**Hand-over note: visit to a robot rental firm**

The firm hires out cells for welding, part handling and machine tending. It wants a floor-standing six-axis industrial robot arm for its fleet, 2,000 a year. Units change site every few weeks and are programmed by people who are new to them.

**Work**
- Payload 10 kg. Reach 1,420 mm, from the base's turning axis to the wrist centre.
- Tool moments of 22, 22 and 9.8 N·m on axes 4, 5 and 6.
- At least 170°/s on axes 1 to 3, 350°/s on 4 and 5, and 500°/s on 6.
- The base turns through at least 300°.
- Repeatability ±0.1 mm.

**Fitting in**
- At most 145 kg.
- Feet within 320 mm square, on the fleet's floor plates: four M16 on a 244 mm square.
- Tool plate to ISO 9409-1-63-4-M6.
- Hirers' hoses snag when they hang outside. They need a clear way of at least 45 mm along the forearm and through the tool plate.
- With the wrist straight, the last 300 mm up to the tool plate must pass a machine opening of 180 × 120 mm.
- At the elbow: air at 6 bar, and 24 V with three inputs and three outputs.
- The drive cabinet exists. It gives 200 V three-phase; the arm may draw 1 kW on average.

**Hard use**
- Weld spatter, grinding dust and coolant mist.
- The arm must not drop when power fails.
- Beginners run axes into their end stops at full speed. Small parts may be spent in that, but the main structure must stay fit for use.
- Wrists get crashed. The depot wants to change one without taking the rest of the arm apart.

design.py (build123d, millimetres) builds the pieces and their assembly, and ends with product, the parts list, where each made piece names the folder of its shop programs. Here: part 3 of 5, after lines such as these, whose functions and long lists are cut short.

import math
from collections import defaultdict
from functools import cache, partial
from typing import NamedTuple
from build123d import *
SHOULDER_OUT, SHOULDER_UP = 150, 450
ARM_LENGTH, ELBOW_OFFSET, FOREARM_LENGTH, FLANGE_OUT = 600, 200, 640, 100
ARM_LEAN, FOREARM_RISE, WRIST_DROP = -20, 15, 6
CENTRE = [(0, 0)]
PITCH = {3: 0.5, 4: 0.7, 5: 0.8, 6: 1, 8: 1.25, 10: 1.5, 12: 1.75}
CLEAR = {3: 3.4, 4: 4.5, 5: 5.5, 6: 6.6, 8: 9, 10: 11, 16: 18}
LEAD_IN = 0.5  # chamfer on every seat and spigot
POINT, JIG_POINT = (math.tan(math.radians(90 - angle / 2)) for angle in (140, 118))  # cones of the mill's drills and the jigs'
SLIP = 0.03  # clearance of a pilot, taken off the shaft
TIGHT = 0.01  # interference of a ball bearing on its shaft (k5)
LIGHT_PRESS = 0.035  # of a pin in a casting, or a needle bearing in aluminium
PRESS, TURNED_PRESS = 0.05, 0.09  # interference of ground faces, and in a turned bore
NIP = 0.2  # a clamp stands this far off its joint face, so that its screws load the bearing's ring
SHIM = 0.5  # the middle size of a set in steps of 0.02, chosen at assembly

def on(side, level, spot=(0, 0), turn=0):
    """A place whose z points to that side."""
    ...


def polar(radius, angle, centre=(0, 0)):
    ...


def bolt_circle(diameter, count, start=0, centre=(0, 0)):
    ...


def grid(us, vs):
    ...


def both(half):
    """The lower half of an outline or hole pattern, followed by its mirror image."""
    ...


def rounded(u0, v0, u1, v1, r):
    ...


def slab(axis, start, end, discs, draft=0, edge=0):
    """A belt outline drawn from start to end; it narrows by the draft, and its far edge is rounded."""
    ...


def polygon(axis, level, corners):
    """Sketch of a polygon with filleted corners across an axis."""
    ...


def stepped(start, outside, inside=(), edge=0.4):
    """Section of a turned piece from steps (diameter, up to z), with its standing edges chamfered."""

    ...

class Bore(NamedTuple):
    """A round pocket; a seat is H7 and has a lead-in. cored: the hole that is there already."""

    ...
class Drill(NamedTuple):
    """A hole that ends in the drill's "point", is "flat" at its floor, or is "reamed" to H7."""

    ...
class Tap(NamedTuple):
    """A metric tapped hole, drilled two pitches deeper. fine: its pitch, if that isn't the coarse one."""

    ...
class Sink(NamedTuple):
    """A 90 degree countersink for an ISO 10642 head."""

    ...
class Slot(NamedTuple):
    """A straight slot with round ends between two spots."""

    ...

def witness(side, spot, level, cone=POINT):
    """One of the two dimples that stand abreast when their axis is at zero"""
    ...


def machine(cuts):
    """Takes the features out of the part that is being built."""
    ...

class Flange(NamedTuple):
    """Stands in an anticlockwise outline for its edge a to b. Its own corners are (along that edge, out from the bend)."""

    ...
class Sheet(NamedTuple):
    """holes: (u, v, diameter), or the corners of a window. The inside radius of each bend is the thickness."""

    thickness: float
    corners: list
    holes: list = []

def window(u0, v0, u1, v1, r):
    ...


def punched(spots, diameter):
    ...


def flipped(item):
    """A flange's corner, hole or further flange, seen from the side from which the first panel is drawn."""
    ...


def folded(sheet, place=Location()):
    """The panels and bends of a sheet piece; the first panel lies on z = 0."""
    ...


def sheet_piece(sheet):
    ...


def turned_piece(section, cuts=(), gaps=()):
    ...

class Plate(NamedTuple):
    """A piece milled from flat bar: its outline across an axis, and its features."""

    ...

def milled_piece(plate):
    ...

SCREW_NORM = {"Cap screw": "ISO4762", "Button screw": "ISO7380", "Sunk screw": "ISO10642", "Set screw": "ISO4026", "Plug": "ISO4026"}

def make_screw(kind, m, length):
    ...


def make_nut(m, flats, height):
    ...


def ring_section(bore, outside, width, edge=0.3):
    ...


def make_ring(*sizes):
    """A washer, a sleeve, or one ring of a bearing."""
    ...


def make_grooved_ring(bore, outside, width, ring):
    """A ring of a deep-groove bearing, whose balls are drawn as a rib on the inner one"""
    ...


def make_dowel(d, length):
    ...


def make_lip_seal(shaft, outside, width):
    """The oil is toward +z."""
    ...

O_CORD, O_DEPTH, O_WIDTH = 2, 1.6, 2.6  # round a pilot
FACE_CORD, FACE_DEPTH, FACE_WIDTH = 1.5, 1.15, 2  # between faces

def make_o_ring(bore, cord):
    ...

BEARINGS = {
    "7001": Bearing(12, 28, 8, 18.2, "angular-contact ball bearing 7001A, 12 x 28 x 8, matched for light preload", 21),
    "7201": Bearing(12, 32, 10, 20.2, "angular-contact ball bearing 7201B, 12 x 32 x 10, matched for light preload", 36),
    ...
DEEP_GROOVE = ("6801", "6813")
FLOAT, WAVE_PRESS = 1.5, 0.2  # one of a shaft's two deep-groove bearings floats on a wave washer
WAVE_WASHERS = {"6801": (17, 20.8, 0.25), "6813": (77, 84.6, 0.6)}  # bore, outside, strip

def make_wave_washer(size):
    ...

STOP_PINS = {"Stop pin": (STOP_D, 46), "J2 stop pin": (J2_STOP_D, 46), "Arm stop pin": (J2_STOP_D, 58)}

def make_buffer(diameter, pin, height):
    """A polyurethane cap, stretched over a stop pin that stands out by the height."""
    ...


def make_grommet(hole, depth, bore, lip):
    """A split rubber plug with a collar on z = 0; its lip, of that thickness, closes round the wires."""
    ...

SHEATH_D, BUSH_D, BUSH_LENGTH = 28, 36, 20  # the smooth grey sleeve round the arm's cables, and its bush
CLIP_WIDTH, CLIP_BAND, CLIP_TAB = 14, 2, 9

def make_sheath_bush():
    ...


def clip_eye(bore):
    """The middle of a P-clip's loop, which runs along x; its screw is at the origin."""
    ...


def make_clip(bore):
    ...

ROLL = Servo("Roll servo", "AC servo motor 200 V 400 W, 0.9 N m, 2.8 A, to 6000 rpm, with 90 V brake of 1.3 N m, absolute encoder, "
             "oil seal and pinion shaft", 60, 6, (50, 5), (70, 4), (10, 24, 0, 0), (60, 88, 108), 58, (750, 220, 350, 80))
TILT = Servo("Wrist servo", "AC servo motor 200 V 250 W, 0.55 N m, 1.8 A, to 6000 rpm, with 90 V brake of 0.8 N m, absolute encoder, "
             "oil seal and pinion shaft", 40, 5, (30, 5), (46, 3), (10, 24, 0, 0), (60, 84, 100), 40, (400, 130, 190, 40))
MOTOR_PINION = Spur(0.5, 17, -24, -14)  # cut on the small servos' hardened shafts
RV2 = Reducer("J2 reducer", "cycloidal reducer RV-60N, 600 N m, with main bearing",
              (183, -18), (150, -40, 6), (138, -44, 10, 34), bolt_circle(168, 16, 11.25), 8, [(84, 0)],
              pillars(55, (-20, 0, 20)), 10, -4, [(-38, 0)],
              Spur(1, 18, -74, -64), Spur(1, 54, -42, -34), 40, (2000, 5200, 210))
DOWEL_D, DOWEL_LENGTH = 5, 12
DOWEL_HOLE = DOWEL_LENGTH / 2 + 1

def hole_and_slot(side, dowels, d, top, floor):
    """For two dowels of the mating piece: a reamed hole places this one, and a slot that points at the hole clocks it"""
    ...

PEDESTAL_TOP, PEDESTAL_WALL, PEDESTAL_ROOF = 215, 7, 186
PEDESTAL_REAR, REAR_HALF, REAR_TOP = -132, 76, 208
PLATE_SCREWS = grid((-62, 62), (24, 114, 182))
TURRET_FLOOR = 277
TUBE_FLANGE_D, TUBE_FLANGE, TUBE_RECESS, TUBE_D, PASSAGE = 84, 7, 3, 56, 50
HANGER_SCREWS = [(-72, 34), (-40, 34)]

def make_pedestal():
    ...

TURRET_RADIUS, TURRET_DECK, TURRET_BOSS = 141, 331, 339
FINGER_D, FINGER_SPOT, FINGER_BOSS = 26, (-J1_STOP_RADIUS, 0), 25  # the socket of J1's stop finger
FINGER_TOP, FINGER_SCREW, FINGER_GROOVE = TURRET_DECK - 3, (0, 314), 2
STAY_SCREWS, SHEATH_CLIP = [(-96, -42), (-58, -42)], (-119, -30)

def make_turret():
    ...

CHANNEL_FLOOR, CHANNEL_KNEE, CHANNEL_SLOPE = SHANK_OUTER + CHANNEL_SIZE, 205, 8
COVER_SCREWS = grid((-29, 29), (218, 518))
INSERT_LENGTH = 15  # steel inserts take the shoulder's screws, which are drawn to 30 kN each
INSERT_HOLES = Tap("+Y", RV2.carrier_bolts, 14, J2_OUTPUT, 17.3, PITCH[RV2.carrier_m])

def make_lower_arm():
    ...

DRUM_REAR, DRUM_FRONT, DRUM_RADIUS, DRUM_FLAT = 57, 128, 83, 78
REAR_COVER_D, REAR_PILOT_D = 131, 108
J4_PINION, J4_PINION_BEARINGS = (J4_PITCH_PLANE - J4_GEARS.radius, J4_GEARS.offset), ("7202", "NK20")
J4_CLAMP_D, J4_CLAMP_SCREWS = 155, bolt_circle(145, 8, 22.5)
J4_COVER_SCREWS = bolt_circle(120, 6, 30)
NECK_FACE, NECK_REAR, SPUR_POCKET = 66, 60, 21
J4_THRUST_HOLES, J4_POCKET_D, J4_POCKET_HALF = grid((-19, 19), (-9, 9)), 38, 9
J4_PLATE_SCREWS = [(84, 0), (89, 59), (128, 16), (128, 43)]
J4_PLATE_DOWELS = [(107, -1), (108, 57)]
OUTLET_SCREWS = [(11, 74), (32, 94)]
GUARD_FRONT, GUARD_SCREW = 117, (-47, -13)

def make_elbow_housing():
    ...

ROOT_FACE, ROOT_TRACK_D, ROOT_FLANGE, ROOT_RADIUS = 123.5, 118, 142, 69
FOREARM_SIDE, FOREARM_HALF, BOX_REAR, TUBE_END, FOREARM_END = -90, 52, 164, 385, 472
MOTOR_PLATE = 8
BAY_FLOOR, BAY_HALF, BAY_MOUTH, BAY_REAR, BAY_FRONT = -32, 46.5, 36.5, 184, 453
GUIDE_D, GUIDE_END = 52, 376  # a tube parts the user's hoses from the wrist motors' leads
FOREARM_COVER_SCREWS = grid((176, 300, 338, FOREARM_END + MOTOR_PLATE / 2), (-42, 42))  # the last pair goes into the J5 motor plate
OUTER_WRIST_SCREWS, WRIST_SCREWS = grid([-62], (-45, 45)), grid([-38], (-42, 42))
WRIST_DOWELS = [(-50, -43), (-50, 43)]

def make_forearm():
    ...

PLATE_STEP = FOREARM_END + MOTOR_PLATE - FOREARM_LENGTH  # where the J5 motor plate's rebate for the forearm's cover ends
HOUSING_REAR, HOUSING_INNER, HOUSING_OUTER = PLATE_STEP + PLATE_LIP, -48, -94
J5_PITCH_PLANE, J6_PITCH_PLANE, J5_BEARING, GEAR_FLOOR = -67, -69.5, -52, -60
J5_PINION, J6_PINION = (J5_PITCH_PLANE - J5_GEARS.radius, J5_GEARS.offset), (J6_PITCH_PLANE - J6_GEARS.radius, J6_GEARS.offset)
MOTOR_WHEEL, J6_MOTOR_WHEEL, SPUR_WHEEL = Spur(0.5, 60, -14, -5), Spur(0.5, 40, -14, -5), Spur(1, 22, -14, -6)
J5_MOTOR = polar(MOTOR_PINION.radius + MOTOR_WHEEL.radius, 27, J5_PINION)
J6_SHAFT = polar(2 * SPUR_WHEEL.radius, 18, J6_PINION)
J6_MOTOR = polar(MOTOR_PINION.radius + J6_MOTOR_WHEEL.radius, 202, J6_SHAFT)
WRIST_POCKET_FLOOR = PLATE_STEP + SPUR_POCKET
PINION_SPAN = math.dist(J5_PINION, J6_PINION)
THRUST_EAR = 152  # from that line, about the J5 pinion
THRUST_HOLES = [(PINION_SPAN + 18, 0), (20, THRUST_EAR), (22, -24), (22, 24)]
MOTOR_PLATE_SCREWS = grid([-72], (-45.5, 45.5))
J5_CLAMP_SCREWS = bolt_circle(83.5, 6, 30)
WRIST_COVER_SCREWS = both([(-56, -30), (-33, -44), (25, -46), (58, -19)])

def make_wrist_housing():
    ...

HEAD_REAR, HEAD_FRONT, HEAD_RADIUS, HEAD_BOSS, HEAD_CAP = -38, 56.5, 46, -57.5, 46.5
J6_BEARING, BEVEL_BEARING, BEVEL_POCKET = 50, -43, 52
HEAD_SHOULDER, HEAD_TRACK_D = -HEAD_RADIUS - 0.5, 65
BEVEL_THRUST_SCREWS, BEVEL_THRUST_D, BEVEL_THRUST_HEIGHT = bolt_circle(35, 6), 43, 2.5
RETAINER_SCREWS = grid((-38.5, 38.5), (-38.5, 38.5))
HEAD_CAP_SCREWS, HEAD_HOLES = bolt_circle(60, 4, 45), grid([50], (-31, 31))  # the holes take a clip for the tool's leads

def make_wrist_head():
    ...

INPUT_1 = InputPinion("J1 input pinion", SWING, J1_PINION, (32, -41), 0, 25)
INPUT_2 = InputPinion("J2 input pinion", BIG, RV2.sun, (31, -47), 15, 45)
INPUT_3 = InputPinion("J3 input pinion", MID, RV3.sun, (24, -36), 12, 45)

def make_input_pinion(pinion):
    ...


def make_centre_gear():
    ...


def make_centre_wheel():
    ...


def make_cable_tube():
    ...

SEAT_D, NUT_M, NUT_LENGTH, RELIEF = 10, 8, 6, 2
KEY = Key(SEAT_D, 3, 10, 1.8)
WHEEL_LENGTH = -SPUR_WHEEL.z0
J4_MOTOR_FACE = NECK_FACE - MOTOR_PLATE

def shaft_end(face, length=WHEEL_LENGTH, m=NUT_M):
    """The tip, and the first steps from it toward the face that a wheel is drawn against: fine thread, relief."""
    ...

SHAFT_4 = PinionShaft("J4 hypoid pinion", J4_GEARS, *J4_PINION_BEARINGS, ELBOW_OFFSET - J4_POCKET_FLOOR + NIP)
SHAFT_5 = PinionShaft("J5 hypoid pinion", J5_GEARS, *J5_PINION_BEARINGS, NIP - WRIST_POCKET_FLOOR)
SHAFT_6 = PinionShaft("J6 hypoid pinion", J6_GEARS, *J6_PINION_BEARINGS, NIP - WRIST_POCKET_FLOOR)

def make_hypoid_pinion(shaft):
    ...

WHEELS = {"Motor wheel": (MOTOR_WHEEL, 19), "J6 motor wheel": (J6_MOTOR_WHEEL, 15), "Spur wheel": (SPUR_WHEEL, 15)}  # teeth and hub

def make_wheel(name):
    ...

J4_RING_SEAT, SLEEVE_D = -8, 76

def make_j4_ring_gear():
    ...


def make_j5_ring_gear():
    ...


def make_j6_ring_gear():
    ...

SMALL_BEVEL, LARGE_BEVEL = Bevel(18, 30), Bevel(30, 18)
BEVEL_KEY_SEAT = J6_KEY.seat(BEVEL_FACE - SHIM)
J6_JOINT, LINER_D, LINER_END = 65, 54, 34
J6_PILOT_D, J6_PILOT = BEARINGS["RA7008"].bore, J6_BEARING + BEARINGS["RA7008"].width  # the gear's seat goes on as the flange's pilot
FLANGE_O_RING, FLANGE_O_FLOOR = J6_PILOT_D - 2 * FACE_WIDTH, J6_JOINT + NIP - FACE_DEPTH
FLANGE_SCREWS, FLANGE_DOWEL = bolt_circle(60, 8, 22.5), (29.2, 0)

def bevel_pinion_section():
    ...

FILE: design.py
def bevel_gear_section():
    crown = LARGE_BEVEL.crown()
    steps = [(FLANGE_O_RING, -FLANGE_O_FLOOR), (J6_PILOT_D - SLIP, -J6_PILOT), (J6_PILOT_D, SHIM - J6_BEARING), (76, -46)]
    sleeve = [*stepped(-J6_JOINT, steps)[:-4], (38, -46), (crown[0][0], -46)]
    bore = [(LINER_D / 2, crown[-1][1]), (LINER_D / 2, -LINER_END), (PASSAGE / 2, -LINER_END), (PASSAGE / 2, -J6_JOINT)]
    return [*sleeve, *crown, *bore]


BEVEL_GEAR_CUTS = [Tap("-Z", FLANGE_SCREWS, 4, -J6_JOINT, 10),
                   Drill("-Z", [FLANGE_DOWEL], DOWEL_D, -J6_JOINT, DOWEL_HOLE - J6_JOINT, "reamed")]


def make_bevel_pinion():
    return turned_piece(bevel_pinion_section(), [BEVEL_KEY_SEAT], SMALL_BEVEL.gaps())


def make_bevel_gear():
    return turned_piece(bevel_gear_section(), BEVEL_GEAR_CUTS, LARGE_BEVEL.gaps())


# The J6 drive shaft passes over the J5 motor; z is the wrist frame's x.
J5_MOTOR_FACE = PLATE_STEP - MOTOR_PLATE
J6_CASE_FACE = -300
J6_MOTOR_FACE = J6_CASE_FACE - MOTOR_PLATE
DRIVE_FACES = (J6_CASE_FACE + SPUR_POCKET, WRIST_POCKET_FLOOR + SPUR_WHEEL.z0 + SPUR_WHEEL.z1)
DRIVE_BEARINGS = (DRIVE_FACES[0] + 4, J5_MOTOR_FACE - 3.5)


def drive_shaft_section():
    (rear, front), nut = DRIVE_FACES, DRIVE_FACES[1] + WHEEL_LENGTH
    tip, end = shaft_end(rear)
    seat = BEARINGS["6801"].bore + TIGHT
    middle = [(SEAT_D, rear), (seat, DRIVE_BEARINGS[0] + 5), (14, DRIVE_BEARINGS[1]), (seat, front), (SEAT_D, nut - RELIEF)]
    return stepped(tip, [*end, *middle, (NUT_M - 1.5, nut), (NUT_M, nut + NUT_LENGTH)], edge=0.3)


DRIVE_SHAFT_CUTS = [KEY.seat(DRIVE_FACES[0]), KEY.seat(DRIVE_FACES[1], 1)]


def make_drive_shaft():
    return turned_piece(drive_shaft_section(), DRIVE_SHAFT_CUTS)


REAR_COVER_FACE = DRUM_REAR - 8
SLEEVES = {  # hardened and ground for the lip seals that run on them: bore, outside, length, lead-in, radius of the mouths
    "J4 sleeve": (70, SLEEVE_D + TURNED_PRESS, ROOT_FACE - 1 - REAR_COVER_FACE, 2.2, 1.2),
    "Wrist liner": (PASSAGE, LINER_D + PRESS, LINER_END - HEAD_REAR, 1.8, 0.5),
    "J4 wear sleeve": (BEARINGS["RB11012"].bore - PRESS, ROOT_TRACK_D, ROOT_FLANGE - DRUM_FRONT, 2.2, 0.5),
    "J5 wear sleeve": (BEARINGS["RA6008"].bore - PRESS, HEAD_TRACK_D, HEAD_SHOULDER - J5_BEARING, 1.2, 0.5),
}
SHIMS = {"J4 shim": (110.2, 120), "J5 shim": (60.2, 67.5), "J6 shim": (70.2, 76)}  # they set the gears' backlash


def sleeve_section(name):
    bore, outside, length, lead, mouth = SLEEVES[name]
    r, out = bore / 2, outside / 2
    return [(out - 0.3, 0), (out, 0.3), (out, length - lead), (out - 0.55, length), (r, length, mouth), (r, 0, mouth)]


def make_sleeve(name):
    return turned_piece(sleeve_section(name))


def make_shim(name):
    return make_ring(*SHIMS[name], SHIM, 0)


def stop_pin_section(name):
    d, length = STOP_PINS[name]
    return stepped(0, [(d + LIGHT_PRESS, length)], edge=0.6)

def make_stop_pin(name):
    return turned_piece(stop_pin_section(name))


FINGER_TIP_D, FINGER_LENGTH = 15, 60


def stop_finger_section():
    """It meets J1's buffer at 171 degrees. In a full-speed overrun its taper bends at about 21 kN, and it is then renewed"""
    tip, groove = FINGER_TIP_D / 2, FINGER_SCREW[1] - TURRET_FLOOR
    shank = [(FINGER_D - SLIP, groove - 4.2), (FINGER_D - 2 * FINGER_GROOVE, groove + 4.2), (FINGER_D - SLIP, FINGER_TOP - TURRET_FLOOR)]
    return [(tip - 0.5, -FINGER_LENGTH), (tip, 0.5 - FINGER_LENGTH), *stepped(-1, shank, edge=LEAD_IN)[1:-1], (0, -FINGER_LENGTH)]


def make_j1_stop_finger():
    return turned_piece(stop_finger_section())


# ================================================================ clamp rings, covers and flange
J4_CLAMP_SEAT, J4_SEAL = DRUM_FRONT + 7.5, DRUM_FRONT + 4
J4_CLAMP = stepped(DRUM_FRONT, [(J4_CLAMP_D, ROOT_FLANGE - 2)], [(127, J4_SEAL), (132, ROOT_FLANGE - 2)], LEAD_IN)
J4_CLAMP_CUTS = [Drill("+Z", J4_CLAMP_SCREWS, 7.5, ROOT_FLANGE - 2, J4_CLAMP_SEAT, "flat"),
                 Drill("+Z", J4_CLAMP_SCREWS, CLEAR[4], J4_CLAMP_SEAT, DRUM_FRONT - 0.5, "flat"),
                 witness("+Z", (0, -ROOT_RADIUS - 4), ROOT_FLANGE - 2)]
J5_CLAMP_HEIGHT = 2.5
J5_CLAMP = ring_section(71, 93.8, J5_CLAMP_HEIGHT, 0)
J5_CLAMP_CUTS = [Drill("+Z", J5_CLAMP_SCREWS, CLEAR[4], J5_CLAMP_HEIGHT, -0.5), Sink("+Z", J5_CLAMP_SCREWS, 4, J5_CLAMP_HEIGHT)]
BEVEL_THRUST = ring_section(23, BEVEL_THRUST_D, BEVEL_THRUST_HEIGHT, 0)  # clamps the bevel pinion's bearings, which stand proud by the nip
BEVEL_THRUST_CUTS = [Drill("+Z", BEVEL_THRUST_SCREWS, CLEAR[3], BEVEL_THRUST_HEIGHT, -0.5), Sink("+Z", BEVEL_THRUST_SCREWS, 3, BEVEL_THRUST_HEIGHT)]


def grooved_pilot(diameter, start):
    """Steps of a pilot 6 long with an O-ring groove."""
    side = (6 - O_WIDTH) / 2
    return [(diameter - SLIP, start + side), (diameter - 2 * O_DEPTH, start + side + O_WIDTH), (diameter - SLIP, start + 6)]


REAR_HUB_D, REAR_HUB = 84, REAR_COVER_FACE - 16
GUIDE_START = REAR_HUB + 2
GUIDE_LENGTH = GUIDE_END - GUIDE_START
LEAD_PORTS, LEAD_PORT_D, LEAD_D = [polar(31.5, angle) for angle in (-90, -66)], 9, 6  # power and encoders
REAR_COVER = stepped(REAR_HUB, [(REAR_HUB_D, REAR_COVER_FACE), (REAR_COVER_D, DRUM_REAR), *grooved_pilot(REAR_PILOT_D, DRUM_REAR)],
                     [(PASSAGE, GUIDE_START), (GUIDE_D + 0.1, REAR_COVER_FACE), (SLEEVE_D, DRUM_REAR + 6)], 0.3)
REAR_COVER_CUTS = [Drill("-Z", J4_COVER_SCREWS, CLEAR[5], REAR_COVER_FACE, DRUM_REAR + 0.5),
                   Drill("-Z", LEAD_PORTS, LEAD_PORT_D, REAR_HUB, REAR_COVER_FACE + 0.5)]
HEAD_CAP_SECTION = stepped(-3, [(68, 0), *grooved_pilot(BEVEL_POCKET, 0)], edge=0.3)
HEAD_CAP_CUTS = [Drill("-Z", HEAD_CAP_SCREWS, CLEAR[3], -3, 0.5)]

# Tool face to ISO 9409-1-63-4-M6: 80 h8 pilot, four M6 and a 6 H7 dowel hole on 63; the passage takes the place of its centre bore
RETAINER_FACE, FLANGE_SEAT, TOOL_CIRCLE, COLLAR_D = 66, 78, 63, 92
FLANGE_BACK, FLANGE_TRACK_D = J6_JOINT + NIP, 75
FLANGE = stepped(J6_PILOT, [(FLANGE_TRACK_D, RETAINER_FACE + 1), (COLLAR_D, 87), (80, FLANGE_OUT)], [(J6_PILOT_D, FLANGE_BACK), (PASSAGE, FLANGE_OUT)])
FLANGE_WITNESS = witness("+X", (0, RETAINER_FACE + 5), COLLAR_D / 2, JIG_POINT)
FLANGE_CUTS = [Drill("+Z", FLANGE_SCREWS, 7.5, FLANGE_OUT, FLANGE_SEAT, "flat"),
               Drill("+Z", FLANGE_SCREWS, CLEAR[4], FLANGE_SEAT, J6_JOINT - 0.5),
               Tap("+Z", bolt_circle(TOOL_CIRCLE, 4, 45), 6, FLANGE_OUT, 11),
               Drill("+Z", [(0, TOOL_CIRCLE / 2)], 6, FLANGE_OUT, FLANGE_OUT - DOWEL_HOLE, "reamed"),
               Drill("-Z", [FLANGE_DOWEL], DOWEL_D, FLANGE_BACK, FLANGE_BACK + DOWEL_HOLE, "reamed"), FLANGE_WITNESS]


def make_j4_clamp_ring():
    return turned_piece(J4_CLAMP, J4_CLAMP_CUTS)


def make_j5_clamp_ring():
    return turned_piece(J5_CLAMP, J5_CLAMP_CUTS)


def make_bevel_thrust_ring():
    return turned_piece(BEVEL_THRUST, BEVEL_THRUST_CUTS)


def make_guide_tube():
    return make_ring(PASSAGE, GUIDE_D, GUIDE_LENGTH, 0)


def make_rear_cover():
    return turned_piece(REAR_COVER, REAR_COVER_CUTS)


def make_head_cap():
    return turned_piece(HEAD_CAP_SECTION, HEAD_CAP_CUTS)


def make_flange():
    return turned_piece(FLANGE, FLANGE_CUTS)


# ================================================================ milled housings and plates
J4_MOTOR = polar(MOTOR_PINION.radius + MOTOR_WHEEL.radius, 180, J4_PINION)
J4_PLATE_FRONT, GUARD_LIP_SCREWS = 141, grid((-17, 52), [J4_MOTOR_FACE + MOTOR_PLATE / 2])
PILOT_RECESS, PINION_HOLE = 5.2, 12


def motor_seat(servo, side, spot, face, thickness=MOTOR_PLATE):
    """Pilot recess and pinion hole in a motor plate that lies on the + side of the face."""
    return [Bore(side, [spot], servo.pilot[0], face, face + PILOT_RECESS, seat=True),
            Drill(side, [spot], PINION_HOLE, face + PILOT_RECESS, face + thickness + 0.5)]


J4_PLATE_OUTLINE = [(49, -4, 8), (J4_PLATE_FRONT - 3, -21, 3), (J4_PLATE_FRONT - 14, 59, 14), (55, 59, 14)]
J4_PLATE = Plate("Z", J4_MOTOR_FACE, NECK_FACE, J4_PLATE_OUTLINE, [  # behind the guard
    *motor_seat(ROLL, "-Z", J4_MOTOR, J4_MOTOR_FACE),
    Tap("-Z", ROLL.holes(J4_MOTOR), 4, J4_MOTOR_FACE, MOTOR_PLATE + 1.5),
    Tap("+X", GUARD_LIP_SCREWS, 4, J4_PLATE_FRONT, 10),
    Drill("-Z", J4_PLATE_SCREWS, CLEAR[4], J4_MOTOR_FACE, NECK_FACE + 0.5),
    Sink("-Z", J4_PLATE_SCREWS, 4, J4_MOTOR_FACE),
    *hole_and_slot("-Z", J4_PLATE_DOWELS, DOWEL_D, J4_MOTOR_FACE, NECK_FACE + 0.5),
])
SHAFT_HOUSING_SCREWS = grid((-78, -39.5), (11, 31))
J6_PLATE_SCREWS, J6_RECESS_SCREW = SHAFT_HOUSING_SCREWS[2:], polar(9.8, 180, J6_MOTOR)
J6_PLATE_DOWELS, J6_DOWEL_D = [(-38.5, 21), (-78, 32)], 3
BLIND_THREAD = 5.8  # the small motors' screws end short of the oil
J5_PLATE = Plate("X", J5_MOTOR_FACE, HOUSING_REAR, both([(HOUSING_OUTER + 1, -50, 1), (-32, -47, 4)]), [
    *motor_seat(TILT, "-X", J5_MOTOR, J5_MOTOR_FACE, HOUSING_REAR - J5_MOTOR_FACE),
    Bore("-X", [J6_SHAFT], BEARINGS["6801"].outside, J5_MOTOR_FACE, DRIVE_BEARINGS[1] + 5, seat=True),
    Bore("-X", [J6_SHAFT], 18, DRIVE_BEARINGS[1] + 5, HOUSING_REAR + 0.5),
    Tap("-X", TILT.holes(J5_MOTOR), 3, J5_MOTOR_FACE, BLIND_THREAD),
    Drill("-X", OUTER_WRIST_SCREWS + WRIST_SCREWS, CLEAR[5], J5_MOTOR_FACE, HOUSING_REAR + 0.5),
    *hole_and_slot("-X", WRIST_DOWELS, DOWEL_D, J5_MOTOR_FACE, HOUSING_REAR + 0.5),
    Drill("-X", MOTOR_PLATE_SCREWS, CLEAR[4], J5_MOTOR_FACE, HOUSING_REAR + 0.5),
    Sink("-X", MOTOR_PLATE_SCREWS, 4, J5_MOTOR_FACE),
    Bore("+X", [J6_PINION], 19, HOUSING_REAR, PLATE_STEP),  # recesses for the pinions' ends and the screws' heads
    Drill("+X", [J5_PINION, *SHAFT_HOUSING_SCREWS[1:]], 11, HOUSING_REAR, PLATE_STEP, "flat"),
    Drill("+X", SHAFT_HOUSING_SCREWS, CLEAR[4], PLATE_STEP, J5_MOTOR_FACE - 0.5),
    Sink("+X", SHAFT_HOUSING_SCREWS, 4, PLATE_STEP),
    Slot("-Y", grid([PLATE_STEP - 10], (-FOREARM_HALF, FOREARM_HALF)), 20, HOUSING_OUTER, FOREARM_SIDE),  # the rebate
    Tap("-Y", [(x - FOREARM_LENGTH, z) for x, z in FOREARM_COVER_SCREWS[-2:]], 4, FOREARM_SIDE, 8),
])
CASE_SIDES, CASE_LOW, CASE_HIGH = (-84, -34.5), 5.8, 35.8  # the J5 motor is drawn back under it and lifted out
SHAFT_HOUSING = Plate("Z", CASE_LOW, CASE_HIGH, rounded(J6_CASE_FACE, CASE_SIDES[0], J5_MOTOR_FACE, CASE_SIDES[1], 0.5), [
    Bore("+X", [J6_SHAFT], BEARINGS["6801"].outside, J5_MOTOR_FACE, DRIVE_BEARINGS[0] - FLOAT, seat=True),
    Drill("+X", [J6_SHAFT], 16, DRIVE_BEARINGS[0] - FLOAT, DRIVE_FACES[0] - 1, "flat"),
    Tap("+X", SHAFT_HOUSING_SCREWS, 4, J5_MOTOR_FACE, 10),
    Drill("-X", [J6_MOTOR], PINION_HOLE, J6_CASE_FACE, DRIVE_FACES[0] - 3, "flat"),
    Bore("-X", [J6_SHAFT], 25, J6_CASE_FACE, DRIVE_FACES[0]),
    Tap("-X", [*J6_PLATE_SCREWS, J6_RECESS_SCREW], 3, J6_CASE_FACE, 9.5),
    Drill("-X", J6_PLATE_DOWELS, J6_DOWEL_D, J6_CASE_FACE, J6_CASE_FACE + DOWEL_HOLE, "reamed"),
])
J6_PLATE = Plate("X", J6_MOTOR_FACE, J6_CASE_FACE, rounded(-89.5, -4.5, CASE_SIDES[1], CASE_HIGH, 2), [
    *motor_seat(TILT, "-X", J6_MOTOR, J6_MOTOR_FACE),
    Tap("-X", TILT.holes(J6_MOTOR), 3, J6_MOTOR_FACE, BLIND_THREAD),
    Drill("-X", [*J6_PLATE_SCREWS, J6_RECESS_SCREW], CLEAR[3], J6_MOTOR_FACE, J6_CASE_FACE + 0.5),
    Sink("-X", [J6_RECESS_SCREW], 3, J6_MOTOR_FACE + PILOT_RECESS),
    *hole_and_slot("-X", J6_PLATE_DOWELS, J6_DOWEL_D, J6_MOTOR_FACE, J6_CASE_FACE + 0.5),
])
RETAINER_BACK = HEAD_FRONT + NIP
RETAINER_WITNESS = witness("+Y", (RETAINER_FACE - 6, 0), HEAD_RADIUS, JIG_POINT)
J6_RETAINER = Plate("X", RETAINER_BACK, RETAINER_FACE, rounded(-HEAD_RADIUS, -HEAD_RADIUS, HEAD_RADIUS, HEAD_RADIUS, 7.5), [
    Bore("-X", CENTRE, 80, RETAINER_BACK, RETAINER_FACE + 0.5),
    Bore("-X", CENTRE, BEARINGS["RA7008"].outside, RETAINER_BACK, J6_BEARING + 8, 80, seat=True),
    Drill("-X", RETAINER_SCREWS, CLEAR[5], RETAINER_BACK, RETAINER_FACE + 0.5),
    Bore("+X", CENTRE, 83, RETAINER_FACE, RETAINER_FACE - 4.5, 80, seat=True),
    RETAINER_WITNESS,
])


def make_j4_motor_plate():
    return milled_piece(J4_PLATE)


def make_j5_motor_plate():
    return milled_piece(J5_PLATE)


def make_j6_motor_plate():
    return milled_piece(J6_PLATE)


def make_shaft_housing():
    return milled_piece(SHAFT_HOUSING)


def make_j6_retainer():
    return milled_piece(J6_RETAINER)


# ================================================================ sheet pieces
THIN, THICK, GASKET = 2, 3, 0.5
WRIST_PLUGS, SIGHT_GLASS = [(-39, 0), (42, 0), (27, -32), (27, 32)], (0, 37)
WRIST_COVER_OUTLINE = both([(-63, -35, 6), (-38, -52.5, 10), (32, -52.5, 16), (65.5, -23, 14)])
WRIST_COVER = Sheet(5, WRIST_COVER_OUTLINE)
WRIST_COVER_CUTS = [Drill("+Z", WRIST_COVER_SCREWS, CLEAR[4], WRIST_COVER.thickness, -2),
                    Tap("+Z", WRIST_PLUGS, 6, WRIST_COVER.thickness, 8), Tap("+Z", [SIGHT_GLASS], 10, WRIST_COVER.thickness, 9)]
WRIST_GASKET = Sheet(GASKET, WRIST_COVER_OUTLINE, [*punched(WRIST_COVER_SCREWS, CLEAR[4]), (0, 0, 94)])
BAY_GASKET = 1.5  # its front bar lies in the J5 motor plate's rebate, which the dowels set flush with the forearm's side
BAY_GAP = 1  # the gasket is closed-cell NBR sponge, and the cover's screws draw it down to this
FOREARM_COVER = Sheet(THICK, window(BOX_REAR + 3, -49, FOREARM_END + MOTOR_PLATE - 0.2, 49, 3), punched(FOREARM_COVER_SCREWS, CLEAR[4]))
TEST_PORT = (308, 0)  # the closed bay is tried for leaks here
FOREARM_COVER_CUTS = [Tap("+Z", [TEST_PORT], 5, THICK, 6)]
FOREARM_GASKET = Sheet(BAY_GASKET, FOREARM_COVER.corners,
                       [*FOREARM_COVER.holes, window(BAY_REAR, -BAY_MOUTH, FOREARM_END, BAY_MOUTH, 2)])

THRUST_PLATE = 4  # these plates clamp the pinions' bearings and take their thrust, 3.3 kN at most
J4_THRUST_HALF = J4_POCKET_D / 2 - 0.5
J4_THRUST_RING = Sheet(THRUST_PLATE, window(-J4_POCKET_HALF - J4_THRUST_HALF, -J4_THRUST_HALF, J4_POCKET_HALF + J4_THRUST_HALF, J4_THRUST_HALF, 18),
                       [(0, 0, 27), *punched(J4_THRUST_HOLES, CLEAR[4])])
WRIST_THRUST_PLATE = Sheet(THRUST_PLATE, [
    *((PINION_SPAN + u, v, r) for u, v, r in both([(9, -14, 12.5), (12.8, -5.5, 1), (23.5, -5.5, 5.4)])),
    *((*polar(reach, angle), r) for reach, angle, r in [
        (16, 61, 1), (19.5, 96, 14.5), (16, THRUST_EAR - 20, 1), (26, THRUST_EAR - 12, 5.2), (26, THRUST_EAR + 12, 5.2),
        (16, THRUST_EAR + 20, 1), (18.8, 204, 14.5), (18.8, 267, 14.5), (16, 299, 1)]),
], [(0, 0, 24), (PINION_SPAN, 0, 21), *punched([polar(*hole) for hole in THRUST_HOLES], CLEAR[4])])

COVER_HALF, COVER_LOW, COVER_HIGH, FLAP_ANGLE = 37, CHANNEL_KNEE - 3, 529, 32
SKIRT_TIES, COVER_TIES = (42, 14), (256, 472)
FLAP_TIE, FLAP_LEAN = (-9, 20), 18  # the sheath leaves the flap toward the rear


def tie_slots(middle, levels):
    return [window(middle + u - 2, v - 3.5, middle + u + 2, v + 3.5, 1) for u, v in grid((-18, 18), levels)]


ARM_COVER = Sheet(THIN, [
    Flange((-COVER_HALF, COVER_LOW), (COVER_HALF, COVER_LOW), -CHANNEL_SLOPE, [(2, 72, 6), (2 * COVER_HALF - 2, 72, 6)],
           tie_slots(COVER_HALF, SKIRT_TIES)),
    Flange((COVER_HALF, COVER_HIGH), (-COVER_HALF, COVER_HIGH), FLAP_ANGLE, [(3, 30, 6), (2 * COVER_HALF - 3, 30, 6)],
           tie_slots(COVER_HALF - FLAP_TIE[0], FLAP_TIE[1:])),
], [*punched(COVER_SCREWS, CLEAR[6]), *tie_slots(0, COVER_TIES), window(-18, 514, 18, 518, 1.5)])

GUARD_SIDE, GUARD_SHIFT, GUARD_LOW, GUARD_KNEE, GUARD_DEPTH = 72, 2, -64, -4, 70
GUARD_LIP, GUARD_EAR, GUARD_GAP = 13, 20, 1.5


def guard_sheet():
    """The front lies on z = 0, with x across the elbow and y up. Its upper half leans out to a lip on the motor plate's edge."""
    side, low, width, depth, gap = GUARD_SIDE, GUARD_LOW, 2 * GUARD_SIDE, GUARD_DEPTH, GUARD_GAP
    lip_foot, bends = NECK_FACE + 1 - GUARD_LIP, 3 * THIN
    out, up = J4_PLATE_FRONT - GUARD_FRONT - bends, lip_foot - GUARD_KNEE
    slope = math.sqrt(out**2 + up**2 - bends**2)
    slant = math.degrees(math.atan2(out, up) + math.atan2(bends, slope))
    lip_from, lip_to, height = 8, width - 6, GUARD_KNEE - low - 2 * gap
    lip = Flange((lip_from, slope), (lip_to, slope), slant, [(0, GUARD_LIP, 3), (lip_to - lip_from, GUARD_LIP, 3)],
                 [(side - GUARD_SHIFT + y - lip_from, z - lip_foot, CLEAR[4]) for y, z in GUARD_LIP_SCREWS])
    cheek, skirt, span = GUARD_KNEE - gap - NECK_FACE, gap + 2 * THIN, width - 2 * gap
    floor = [(0, 4), (-3, 7), (-3, depth, 4), (span + 3, depth, 4), (span + 3, 7), (span, 4)]
    return Sheet(THIN, [
        (-side, low), Flange((gap - side, low), (side - gap, low), 90, floor), (side, low),
        Flange((side, low + gap), (side, GUARD_KNEE - gap), 90, [(0, 4), (-skirt, 9), (-skirt, depth, 2), (3, depth, 2), (height, 17, 4)]),
        Flange((side, GUARD_KNEE), (-side, GUARD_KNEE), -slant, [(0, slope, 3), lip, (width + GUARD_EAR, slope, 3)]),
        Flange((-side, GUARD_KNEE - gap), (-side, low + gap), 90,
               [(0, 4), (cheek, GUARD_EAR + 2, 3), (cheek, depth, 14), (height + skirt, depth, 4), (height + skirt, 9), (height, 4)]),
    ], [(GUARD_SHIFT - GUARD_SCREW[0], GUARD_SCREW[1], CLEAR[5])])


GUARD = guard_sheet()

STAY_FACE, STAY_REAR, STAY_FRONT = -26, -108, -46
STAY_ROOT = TURRET_DECK + 2 * THICK
TRUNK_D, BOOT_D = 17, 24  # the harness with loose cores, and with the jackets of J1 and J2
STAY_CLIP = (-64, 462)  # the harness rises along J1 and comes down into this clip in a free loop
CABLE_STAY = Sheet(THICK, [
    (STAY_REAR, -51, 5), (STAY_FRONT, -51, 5),
    Flange((STAY_FRONT, STAY_FACE - 2 * THICK), (STAY_REAR, STAY_FACE - 2 * THICK), 90,
           [(0, 184, 6), (27, 184, 6), (STAY_FRONT - STAY_REAR, 62, 30)],
           [(STAY_FRONT - STAY_CLIP[0], STAY_CLIP[1] - STAY_ROOT, CLEAR[5])]),
], punched(STAY_SCREWS, CLEAR[5]))

BULKHEAD_D, BULKHEAD_HOLE, BULKHEAD_LENGTH = 12, 12.5, 12
OUTLET_SIDE, OUTLETS = 72, [(41, 92), (23, 80)]
OUTLET_BRACKET = Sheet(THIN, [
    (2, -101, 4), Flange((OUTLET_SIDE - 2 * THIN, -103), (OUTLET_SIDE - 2 * THIN, -69), 90, [(0, 45, 5), (34, 45, 5)],
                         [(103 - z, NECK_REAR - 2 * THIN - x, BULKHEAD_HOLE) for x, z in OUTLETS]), (2, -67, 4),
], punched(flipped(OUTLET_SCREWS), CLEAR[5]))

# Inside the pedestal and on its back
HANGER_FACE, HANGER_REAR, HANGER_FRONT = 13, -82, -20
HANGER_ROOT, HANGER_CLIP = PEDESTAL_ROOF - 2 * THICK, (-56, 50)
BOARD_CENTRE, BOARD_HALF, BOARD_THICKNESS, BOARD_STAND = (-51, 146), (30, 30), 1.6, 6
BOARD_HOLES = grid((-25.5, 25.5), (-25.5, 25.5))
BOARD_SCREWS = [(BOARD_CENTRE[0] + u, BOARD_CENTRE[1] + v) for u, v in BOARD_HOLES]
HANGER = Sheet(THICK, [
    (HANGER_REAR, -43, 5), (HANGER_FRONT, -43, 5),
    Flange((HANGER_FRONT, -HANGER_FACE - 2 * THICK), (HANGER_REAR, -HANGER_FACE - 2 * THICK), 90,
           [(0, 70, 10), (23, 158, 6), (49, 158, 6), (HANGER_FRONT - HANGER_REAR, 70, 10)],
           [(HANGER_FRONT - x, HANGER_ROOT - z, d) for x, z, d in [(*HANGER_CLIP, CLEAR[5]), *punched(BOARD_SCREWS, CLEAR[3])]]),
], punched(flipped(HANGER_SCREWS), CLEAR[5]))


class Socket(NamedTuple):
    """A Han B bulkhead housing, whose lever lies on the side away from its neighbour."""

    name: str
    sold_as: str
    spot: tuple
    span: float  # between its screws
    grams: float

    @property
    def holes(self):
        return grid((-16, 16), (-self.span / 2, self.span / 2))

    def outline(self, half, over, r, centre=(0, 0)):
        return window(*(c + s * size for s in (-1, 1) for c, size in zip(centre, (half, self.span / 2 + over))), r)


SOCKETS = {"RP1": Socket("Signal socket", "heavy-duty socket Han-Modular 6 B, 34 signal contacts, single lever", (-31, 68), 70, 140),
           "RM1": Socket("Base socket", "heavy-duty socket Han-Modular 10 B, 250 V, 8 contacts of 16 A and 34 of 10 A, single lever", (31, 68), 83, 170)}
INSERT_DEPTH, AIR_INLET = 10, (-44.5, 124)
BATTERY_BOX, BOX_HALF, BOX_DEPTH, LID_TOP, BOX_HOLES = (8, 149), 30, 50, 8, [(-37, 0), (37, 0)]
CELL_D, CELL_LENGTH, CELLS = 26.2, 50, grid((-14, 14), (-14, 14))  # IEC LR14
SOCKET_SCREWS = [(s.spot[0] + u, s.spot[1] + v) for s in SOCKETS.values() for u, v in s.holes]
BOX_SCREWS = [(BATTERY_BOX[0] + u, BATTERY_BOX[1] + v) for u, v in BOX_HOLES]
CONNECTOR_PLATE = Sheet(4, window(-69, 18, 69, 190, 5), [
    *punched(PLATE_SCREWS, CLEAR[5]), *(s.outline(17.5, -9, 3, s.spot) for s in SOCKETS.values()),
    (*AIR_INLET, BULKHEAD_HOLE),
    window(*(c + s * (BOX_HALF + 0.5) for s in (-1, 1) for c in BATTERY_BOX), 6)])
CONNECTOR_PLATE_CUTS = [Tap("+Z", SOCKET_SCREWS + BOX_SCREWS, 4, CONNECTOR_PLATE.thickness, 6)]
PLATE_FACE = PEDESTAL_REAR - CONNECTOR_PLATE.thickness


def tapped_sheet(sheet, cuts):
    with BuildPart() as piece:
        add(folded(sheet))
        machine(cuts)
    return piece.part


def make_wrist_cover():
    return tapped_sheet(WRIST_COVER, WRIST_COVER_CUTS)


def make_connector_plate():
    return tapped_sheet(CONNECTOR_PLATE, CONNECTOR_PLATE_CUTS)


def make_j4_thrust_ring():
    return sheet_piece(J4_THRUST_RING)


def make_wrist_thrust_plate():
    return sheet_piece(WRIST_THRUST_PLATE)


def make_wrist_gasket():
    return sheet_piece(WRIST_GASKET)


def make_forearm_cover():
    return tapped_sheet(FOREARM_COVER, FOREARM_COVER_CUTS)


def make_forearm_gasket():
    return sheet_piece(FOREARM_GASKET)


def make_arm_cover():
    return sheet_piece(ARM_COVER)


def make_guard():
    return sheet_piece(GUARD)


def make_cable_stay():
    return sheet_piece(CABLE_STAY)


def make_outlet_bracket():
    return sheet_piece(OUTLET_BRACKET)


def make_hanger():
    return sheet_piece(HANGER)


def make_encoder_board():
    with BuildPart() as board:
        with BuildSketch():
            Rectangle(2 * BOARD_HALF[0], 2 * BOARD_HALF[1])
            with Locations(*BOARD_HOLES):
                Circle(1.6, mode=Mode.SUBTRACT)
        extrude(amount=BOARD_THICKNESS)
    return board.part


# ================================================================ bought fittings
def make_base_socket(size):
    end = size.span / 2 - 4
    with BuildPart() as socket:
        add(slab("Y", -end, end, [(0, 15, 5), (29, 40, 4)]))  # the lever
        extrude(polygon("Z", 0, size.outline(24, -5, 1)), 50, mode=Mode.SUBTRACT)
        extrude(polygon("Z", 0, size.outline(21.5, 5, 4)), 4)
        extrude(polygon("Z", 0, size.outline(20, -5, 5)), 27)
        extrude(polygon("Z", -INSERT_DEPTH, size.outline(17, -11.5, 2)), INSERT_DEPTH)
        extrude(polygon("Z", 12, size.outline(17.5, -8.5, 3)), 15, mode=Mode.SUBTRACT)
        with Locations(*size.holes):
            Hole(CLEAR[4] / 2)
    return socket.part


def make_battery_box():
    with BuildPart() as box:
        extrude(polygon("Z", 0, window(-43, -33, 43, 33, 7)), 3)
        extrude(polygon("Z", -BOX_DEPTH, window(-BOX_HALF, -BOX_HALF, BOX_HALF, BOX_HALF, 6)), BOX_DEPTH)
        machine([Drill("+Z", CELLS, CELL_D + 0.4, 3, 3 - CELL_LENGTH, "flat"), Drill("+Z", BOX_HOLES, CLEAR[4], 3, 0, "flat")])
    return box.part


def make_battery_lid():
    with BuildPart() as lid:
        add(slab("Z", 3, LID_TOP, rounded(-43, -33, 43, 33, 7), edge=2))
        with Locations(*BOX_HOLES):
            Hole(CLEAR[4] / 2)
    return lid.part


def make_cell():
    return turned_piece(stepped(0, [(CELL_D, CELL_LENGTH - 1.5), (7, CELL_LENGTH)]))


def make_bulkhead(bore):
    with BuildPart() as fitting:
        revolve(polygon("Y", 0, stepped(-BULKHEAD_LENGTH, [(BULKHEAD_D, 13)], [(4.1, 0), (bore, 13)])), Axis.Z)
        add(make_nut(BULKHEAD_D, 14, 4))
    return fitting.part


def make_sight_glass():
    return turned_piece(stepped(-6, [(10, 0), (22, 3)], [(0, 1.5), (13, 3)], 0.6))


# ================================================================ bill of materials
YELLOW, GREY = "#f7d800 paint", "#3a3a40 paint"
A356 = "aluminium A356"  # the castings leave the foundry in temper T6: 8 h at 540 C, quenched in water, 4 h at 155 C
A6061, A5052 = "aluminium 6061-T6", "aluminium 5052-H32"
GEAR_STEEL, ALLOY_STEEL, C45, DC01 = "case-hardening steel 16MnCr5", "alloy steel 42CrMo4", "steel C45", "steel DC01"
MADE = {  # name: builder, material, finish
    "Pedestal": (make_pedestal, "cast iron", GREY),
    "Turret": (make_turret, "ductile iron", YELLOW),
    "Lower arm": (make_lower_arm, A356, YELLOW),
    "Elbow housing": (make_elbow_housing, A356, YELLOW),
    "Forearm": (make_forearm, A356, YELLOW),
    "Wrist housing": (make_wrist_housing, A356, YELLOW),
    "Wrist head": (make_wrist_head, A356, YELLOW),
    "Cable tube": (make_cable_tube, C45, "blackened steel"),
    "Centre gear": (make_centre_gear, GEAR_STEEL, "steel"),
    "Centre wheel": (make_centre_wheel, GEAR_STEEL, "steel"),

    **{p.name: (partial(make_input_pinion, p), GEAR_STEEL, "steel") for p in (INPUT_1, INPUT_2, INPUT_3)},
    **{s.name: (partial(make_hypoid_pinion, s), GEAR_STEEL, "steel") for s in (SHAFT_4, SHAFT_5, SHAFT_6)},
    "J4 ring gear": (make_j4_ring_gear, GEAR_STEEL, "steel"),
    "J5 ring gear": (make_j5_ring_gear, GEAR_STEEL, "steel"),
    "J6 ring gear": (make_j6_ring_gear, GEAR_STEEL, "steel"),
    **{name: (partial(make_wheel, name), GEAR_STEEL, "steel") for name in WHEELS},
    "Bevel pinion": (make_bevel_pinion, GEAR_STEEL, "steel"),
    "Bevel gear": (make_bevel_gear, GEAR_STEEL, "steel"),
    "Drive shaft": (make_drive_shaft, ALLOY_STEEL, "steel"),
    **{name: (partial(make_sleeve, name), GEAR_STEEL, "blackened steel") for name in SLEEVES},
    **{name: (partial(make_shim, name), "stainless steel 304", "steel") for name in SHIMS},
    **{name: (partial(make_stop_pin, name), ALLOY_STEEL, "blackened steel") for name in STOP_PINS},
    "J4 clamp ring": (make_j4_clamp_ring, A6061, YELLOW),
    "J4 thrust ring": (make_j4_thrust_ring, C45, "blackened steel"),
    "Wrist thrust plate": (make_wrist_thrust_plate, C45, "blackened steel"),
    "J1 stop finger": (make_j1_stop_finger, "structural steel S355", "blackened steel"),
    "Bevel thrust ring": (make_bevel_thrust_ring, C45, "blackened steel"),
    "Guide tube": (make_guide_tube, "stainless steel 304", "steel"),
    "J5 clamp ring": (make_j5_clamp_ring, C45, "blackened steel"),
    "Rear cover": (make_rear_cover, A6061, YELLOW),
    "Head cap": (make_head_cap, A6061, YELLOW),
    "Flange": (make_flange, C45, "blackened steel"),
    "J4 motor plate": (make_j4_motor_plate, A6061, YELLOW),
    "J5 motor plate": (make_j5_motor_plate, A6061, YELLOW),
    "J6 motor plate": (make_j6_motor_plate, A6061, "aluminium"),
    "Shaft housing": (make_shaft_housing, A6061, "aluminium"),
    "J6 retainer": (make_j6_retainer, A6061, YELLOW),
    "Wrist cover": (make_wrist_cover, A6061, YELLOW),
    "Wrist gasket": (make_wrist_gasket, "rubber NBR", "black rubber"),
    "Forearm cover": (make_forearm_cover, A5052, YELLOW),
    "Forearm gasket": (make_forearm_gasket, "foam", "black rubber"),
    "Arm cover": (make_arm_cover, DC01, YELLOW),
    "Guard": (make_guard, DC01, YELLOW),
    "Cable stay": (make_cable_stay, DC01, YELLOW),
    "Outlet bracket": (make_outlet_bracket, DC01, YELLOW),
    "Hanger": (make_hanger, DC01, "zinc steel"),
    "Connector plate": (make_connector_plate, DC01, "zinc steel"),
    "Encoder board": (make_encoder_board, "FR4", "green plastic"),
}

# ================================================================ assembly
# Screws are class 10.9 or 12.9; they and the shaft nuts go in with thread locker, the plugs with thread sealant.
# Liquid gasket goes on the metal faces round the grease and oil chambers, between forearm and J5 motor plate,
# and on the screws that enter the motor bay. None of these is drawn
FLOOR = Location()
ARM = Pos(SHOULDER_OUT, 0, SHOULDER_UP) * Rot(0, ARM_LEAN, 0)
ELBOW = ARM * Pos(0, 0, ARM_LENGTH) * Rot(0, -ARM_LEAN - FOREARM_RISE, 0)
FOREARM = ELBOW * Pos(0, 0, ELBOW_OFFSET)
WRIST = FOREARM * Pos(FOREARM_LENGTH, 0, 0)
HEAD = WRIST * Rot(0, WRIST_DROP, 0)
FLIP = Rot(180, 0, 0)

pieces, shapes, named, holds = {}, {}, {}, {}
places, bodies = defaultdict(list), defaultdict(list)
joins, joints, couples, drives, order = [], [], [], [], []


def xyz(place, *spot):
    return [round(v, 4) for v in (place * Pos(*spot or (0, 0, 0))).position]


def along(place, *vector):
    return [round(v, 7) for v in (place * Pos(*vector or (0, 0, 1))).position - place.position]


def copies(name):
    return [place * shapes[name] for place in places[name]]


def copy_of(name, body, place):
    places[name].append(place)
    bodies[body].append(f"{name}-{len(places[name])}")
    return bodies[body][-1]


def made(name, body, place):
    if name not in pieces:
        build, material, finish = MADE[name]
        shapes[name] = build()
        pieces[name] = {"folder": name.lower().replace(" ", "_"), "material": material, "finish": finish}
    return copy_of(name, body, place)


def bought(name, body, place, shape, sold_as, **facts):
    shapes.setdefault(name, shape)
    pieces.setdefault(name, {"bought": sold_as, **facts})
    return copy_of(name, body, place)


def put(steps, names, place=None, travel=60):
    """One step of the order; the copies come from the z of the place."""
    names = [names] if isinstance(names, str) else list(names)
    steps.append({"put": names, "from": along(place), "travel": travel} if steps and place else {"put": names})
    return names[0] if len(names) == 1 else names


def put_group(steps, name, group, place, travel):
    steps.append({"group": name, "steps": group})
    put(steps, "@" + name, place, travel)


def screws(steps, kind, m, length, body, seats, travel=0):
    facts = {"finish": "blackened steel"}
    sold_as, shape = f"{SCREW_NORM[kind]} M{m}x{length}", make_screw(kind, m, length)
    names = [bought(f"{kind} M{m}x{length}", body, seat, shape, sold_as, **facts) for seat in seats]
    return put(steps, names, seats[0], travel or length + 30)


def seats(frame, side, level, spots):
    return [frame * on(side, level, spot) for spot in spots]


def dowels(steps, host, body, faces, length=DOWEL_LENGTH, d=DOWEL_D):
    """Pins pressed into a face, half of the usual length deep."""
    shape, sold_as = make_dowel(d, length), f"ISO2338 {d}x{length}"
    pins = [bought(f"Dowel {d}x{length}", body, face * Pos(0, 0, -DOWEL_LENGTH / 2), shape, sold_as) for face in faces]
    joins.extend([pin, host, "press"] for pin in pins)
    put(steps, pins, faces[0], 30)


def listed_thread(male, d, pitch, length):
    """From a piece's origin along its z."""
    return {"male": male, "d": d, "pitch": pitch, "from": [0, 0, 0], "to": [0, 0, length]}


def thread_inserts(steps, body, floors):
    m, outside, pitch = RV2.carrier_m, INSERT_HOLES.m, INSERT_HOLES.pitch
    label, threads = f"M{m}x{INSERT_LENGTH}", [listed_thread(True, outside, pitch, INSERT_LENGTH), listed_thread(False, m, pitch, INSERT_LENGTH)]
    sold_as = f"solid thread insert {label}, M{outside} x {pitch} outside, with locking patch"
    put(steps, [bought(f"Thread insert {label}", body, floor, make_ring(m, outside, INSERT_LENGTH), sold_as,
                       material="stainless steel 304", finish="steel", threads=threads) for floor in floors], floors[0])


def wave_washer(steps, name, size, body, place, travel):
    bore, outside, _ = WAVE_WASHERS[size]
    put(steps, bought(name, body, place, make_wave_washer(size), f"wave spring washer {bore} x {outside} for a {size} bearing",
                      material="spring steel", finish="steel", flexible=True), place, travel)


def bearing(steps, size, place, shaft_body, housing_body):
    """A bearing that stands on the place and comes from above it."""
    b = BEARINGS[size]
    rings = []
    for ring, body, sizes in (("inner", shaft_body, (b.bore, b.race)), ("outer", housing_body, (b.race + 0.1, b.outside))):
        shape = make_grooved_ring(*sizes, b.width, ring) if size in DEEP_GROOVE else make_ring(*sizes, b.width)
        share = (sizes[1] ** 2 - sizes[0] ** 2) / (b.outside**2 - b.bore**2)
        facts = {"material": "steel", "finish": "steel", "grams": round(b.grams * share)} if b.grams else {}
        rings.append(bought(f"Bearing {size} {ring} ring", body, place, shape, b.sold_as, **facts))
    return put(steps, rings, place, 120)


def needle_bearing(steps, size, host, body, place):
    """Pressed into its bore from above the place; cage and rollers are drawn as one with the ring"""
    b = BEARINGS[size]
    name = bought(f"Bearing {size}", body, place, make_ring(b.bore + SLIP, b.outside + LIGHT_PRESS, b.width), b.sold_as,
                  material="steel", finish="steel", grams=b.grams)
    joins.append([put(steps, name, place, 120), host, "press"])


def shim(steps, body, place, name=None):
    """A made shim, or a standard one for the bevel pinion's stem."""
    put(steps, made(name, body, place) if name else bought(
        "Shim 12x18", body, place, make_ring(12.1, 18, SHIM, 0), "shim ring DIN 988 12 x 18 x 0.5", material="steel", finish="steel"), place)


def lip_seal(steps, sizes, host, body, place, from_outside=False):
    """The oil is above the place."""
    label = "x".join(map(str, sizes))
    seal = bought(f"Lip seal {label}", body, place, make_lip_seal(*sizes), f"radial shaft seal {label} NBR, made to order",
                  material="rubber NBR", finish="black rubber")
    joins.append([seal, host, "press"])
    put(steps, seal, place * FLIP if from_outside else place)


def o_ring(steps, size, cord, body, place):
    put(steps, bought(f"O-ring {size:g}x{cord}", body, place, make_o_ring(size, cord), f"ORING {size:g}x{cord}", material="rubber NBR"), place, 20)


def pilot_ring(steps, bore, body, place):
    """Stretched into the groove of a pilot that enters that bore."""
    o_ring(steps, round(bore - 2 * O_DEPTH), O_CORD, body, place)


def face_ring(steps, size, body, floor):
    """Laid on the floor of its groove."""
    o_ring(steps, size, FACE_CORD, body, floor * Pos(0, 0, FACE_DEPTH / 2))


def clip(hold, bore, body, seat, through=0, length=10, sideways=0):
    """A P-clip that is closed round the harness by its M5 screw, with a nut behind a sheet of that thickness."""
    name = bought(f"P-clip {bore}", body, seat, make_clip(bore), f"cushioned P-clip {bore} mm, DIN 3016",
                  material="steel", finish="black rubber")
    put(order, name, seat, 20)
    if sideways:  # its loop is slid under a motor
        order[-1] = {"put": [name], "path": [along(seat, 0, -sideways, 0), along(seat, 0, 0, 70)]}
    screw = screws(order, "Button screw", 5, 12 if through else length, body, [seat * Pos(0, 0, CLIP_BAND)])
    if through:
        back = seat * Pos(0, 0, -through) * FLIP
        put(order, bought("Nut M5", body, back, make_nut(5, 8, 4.7), "ISO4032 M5"), back, 15)
    holds[hold] = {"by": name, "at": xyz(seat, *clip_eye(bore)), "along": along(seat, 1, 0, 0), "after": screw}


def stops(steps, name, host, body, frame, holes, buffer=0):
    """Stop pins, pressed to the floor of their holes; some carry a buffer of that diameter."""
    length, floors = STOP_PINS[name][1], seats(frame, holes.side, holes.floor, holes.spots)
    pins = [made(name, body, floor) for floor in floors]
    joins.extend([pin, host, "press"] for pin in pins)
    put(steps, pins, floors[0], 40)
    if buffer:
        shape = make_buffer(buffer, holes.d, length - abs(holes.top - holes.floor))
        caps = [bought(f"Buffer {buffer}x{holes.d}", body, face, shape, f"polyurethane buffer cap {buffer} x {holes.d}, 95 Shore A",
                       material="TPU", finish="black rubber") for face in seats(frame, holes.side, holes.top, holes.spots)]
        joins.extend([cap, pin, "press"] for cap, pin in zip(caps, pins))
        put(steps, caps, floors[0], 20)


def grommet(host, body, place, hole, depth, bore, lip):
    name = bought(f"Grommet {hole}", body, place, make_grommet(hole, depth, bore, lip), f"split rubber grommet {hole} x {bore}",
                  material="rubber EPDM", finish="black rubber")
    joins.append([put(order, name, place, 12), host, "press"])
    return name


def sheath_bush(body, place):
    name = bought("Sheath bush", body, place, make_sheath_bush(), f"split rubber bush for {SHEATH_D} mm sheath",
                  material="rubber EPDM", finish="grey rubber")
    return {"by": name, "at": xyz(place), "along": along(place)}


def hinge(name, carrier, body, place, travel=None):
    joints.append({"name": name, "type": "hinge", "on": carrier, "moves": body, "at": xyz(place), "axis": along(place)})
    if travel:
        joints[-1]["range"] = travel


def couple(follows, drive, ratio, between, **more):
    couples.append({"follows": follows, "drive": drive, "ratio": ratio, "between": between, **more})


def tapped(spots, m, top, depth):
    return [{"male": False, "d": m, "pitch": PITCH[m], "from": [x, y, top], "to": [x, y, top - depth]} for x, y in spots]


RATINGS = {"J1": (490, 1225, 210), "J2": (600, 1500, 190), "J3": (230, 610, 210),
           "J4": (40, 110, 400), "J5": (22, 60, 400), "J6": (13, 35, 600)}  # N m rated and peak, degrees a second
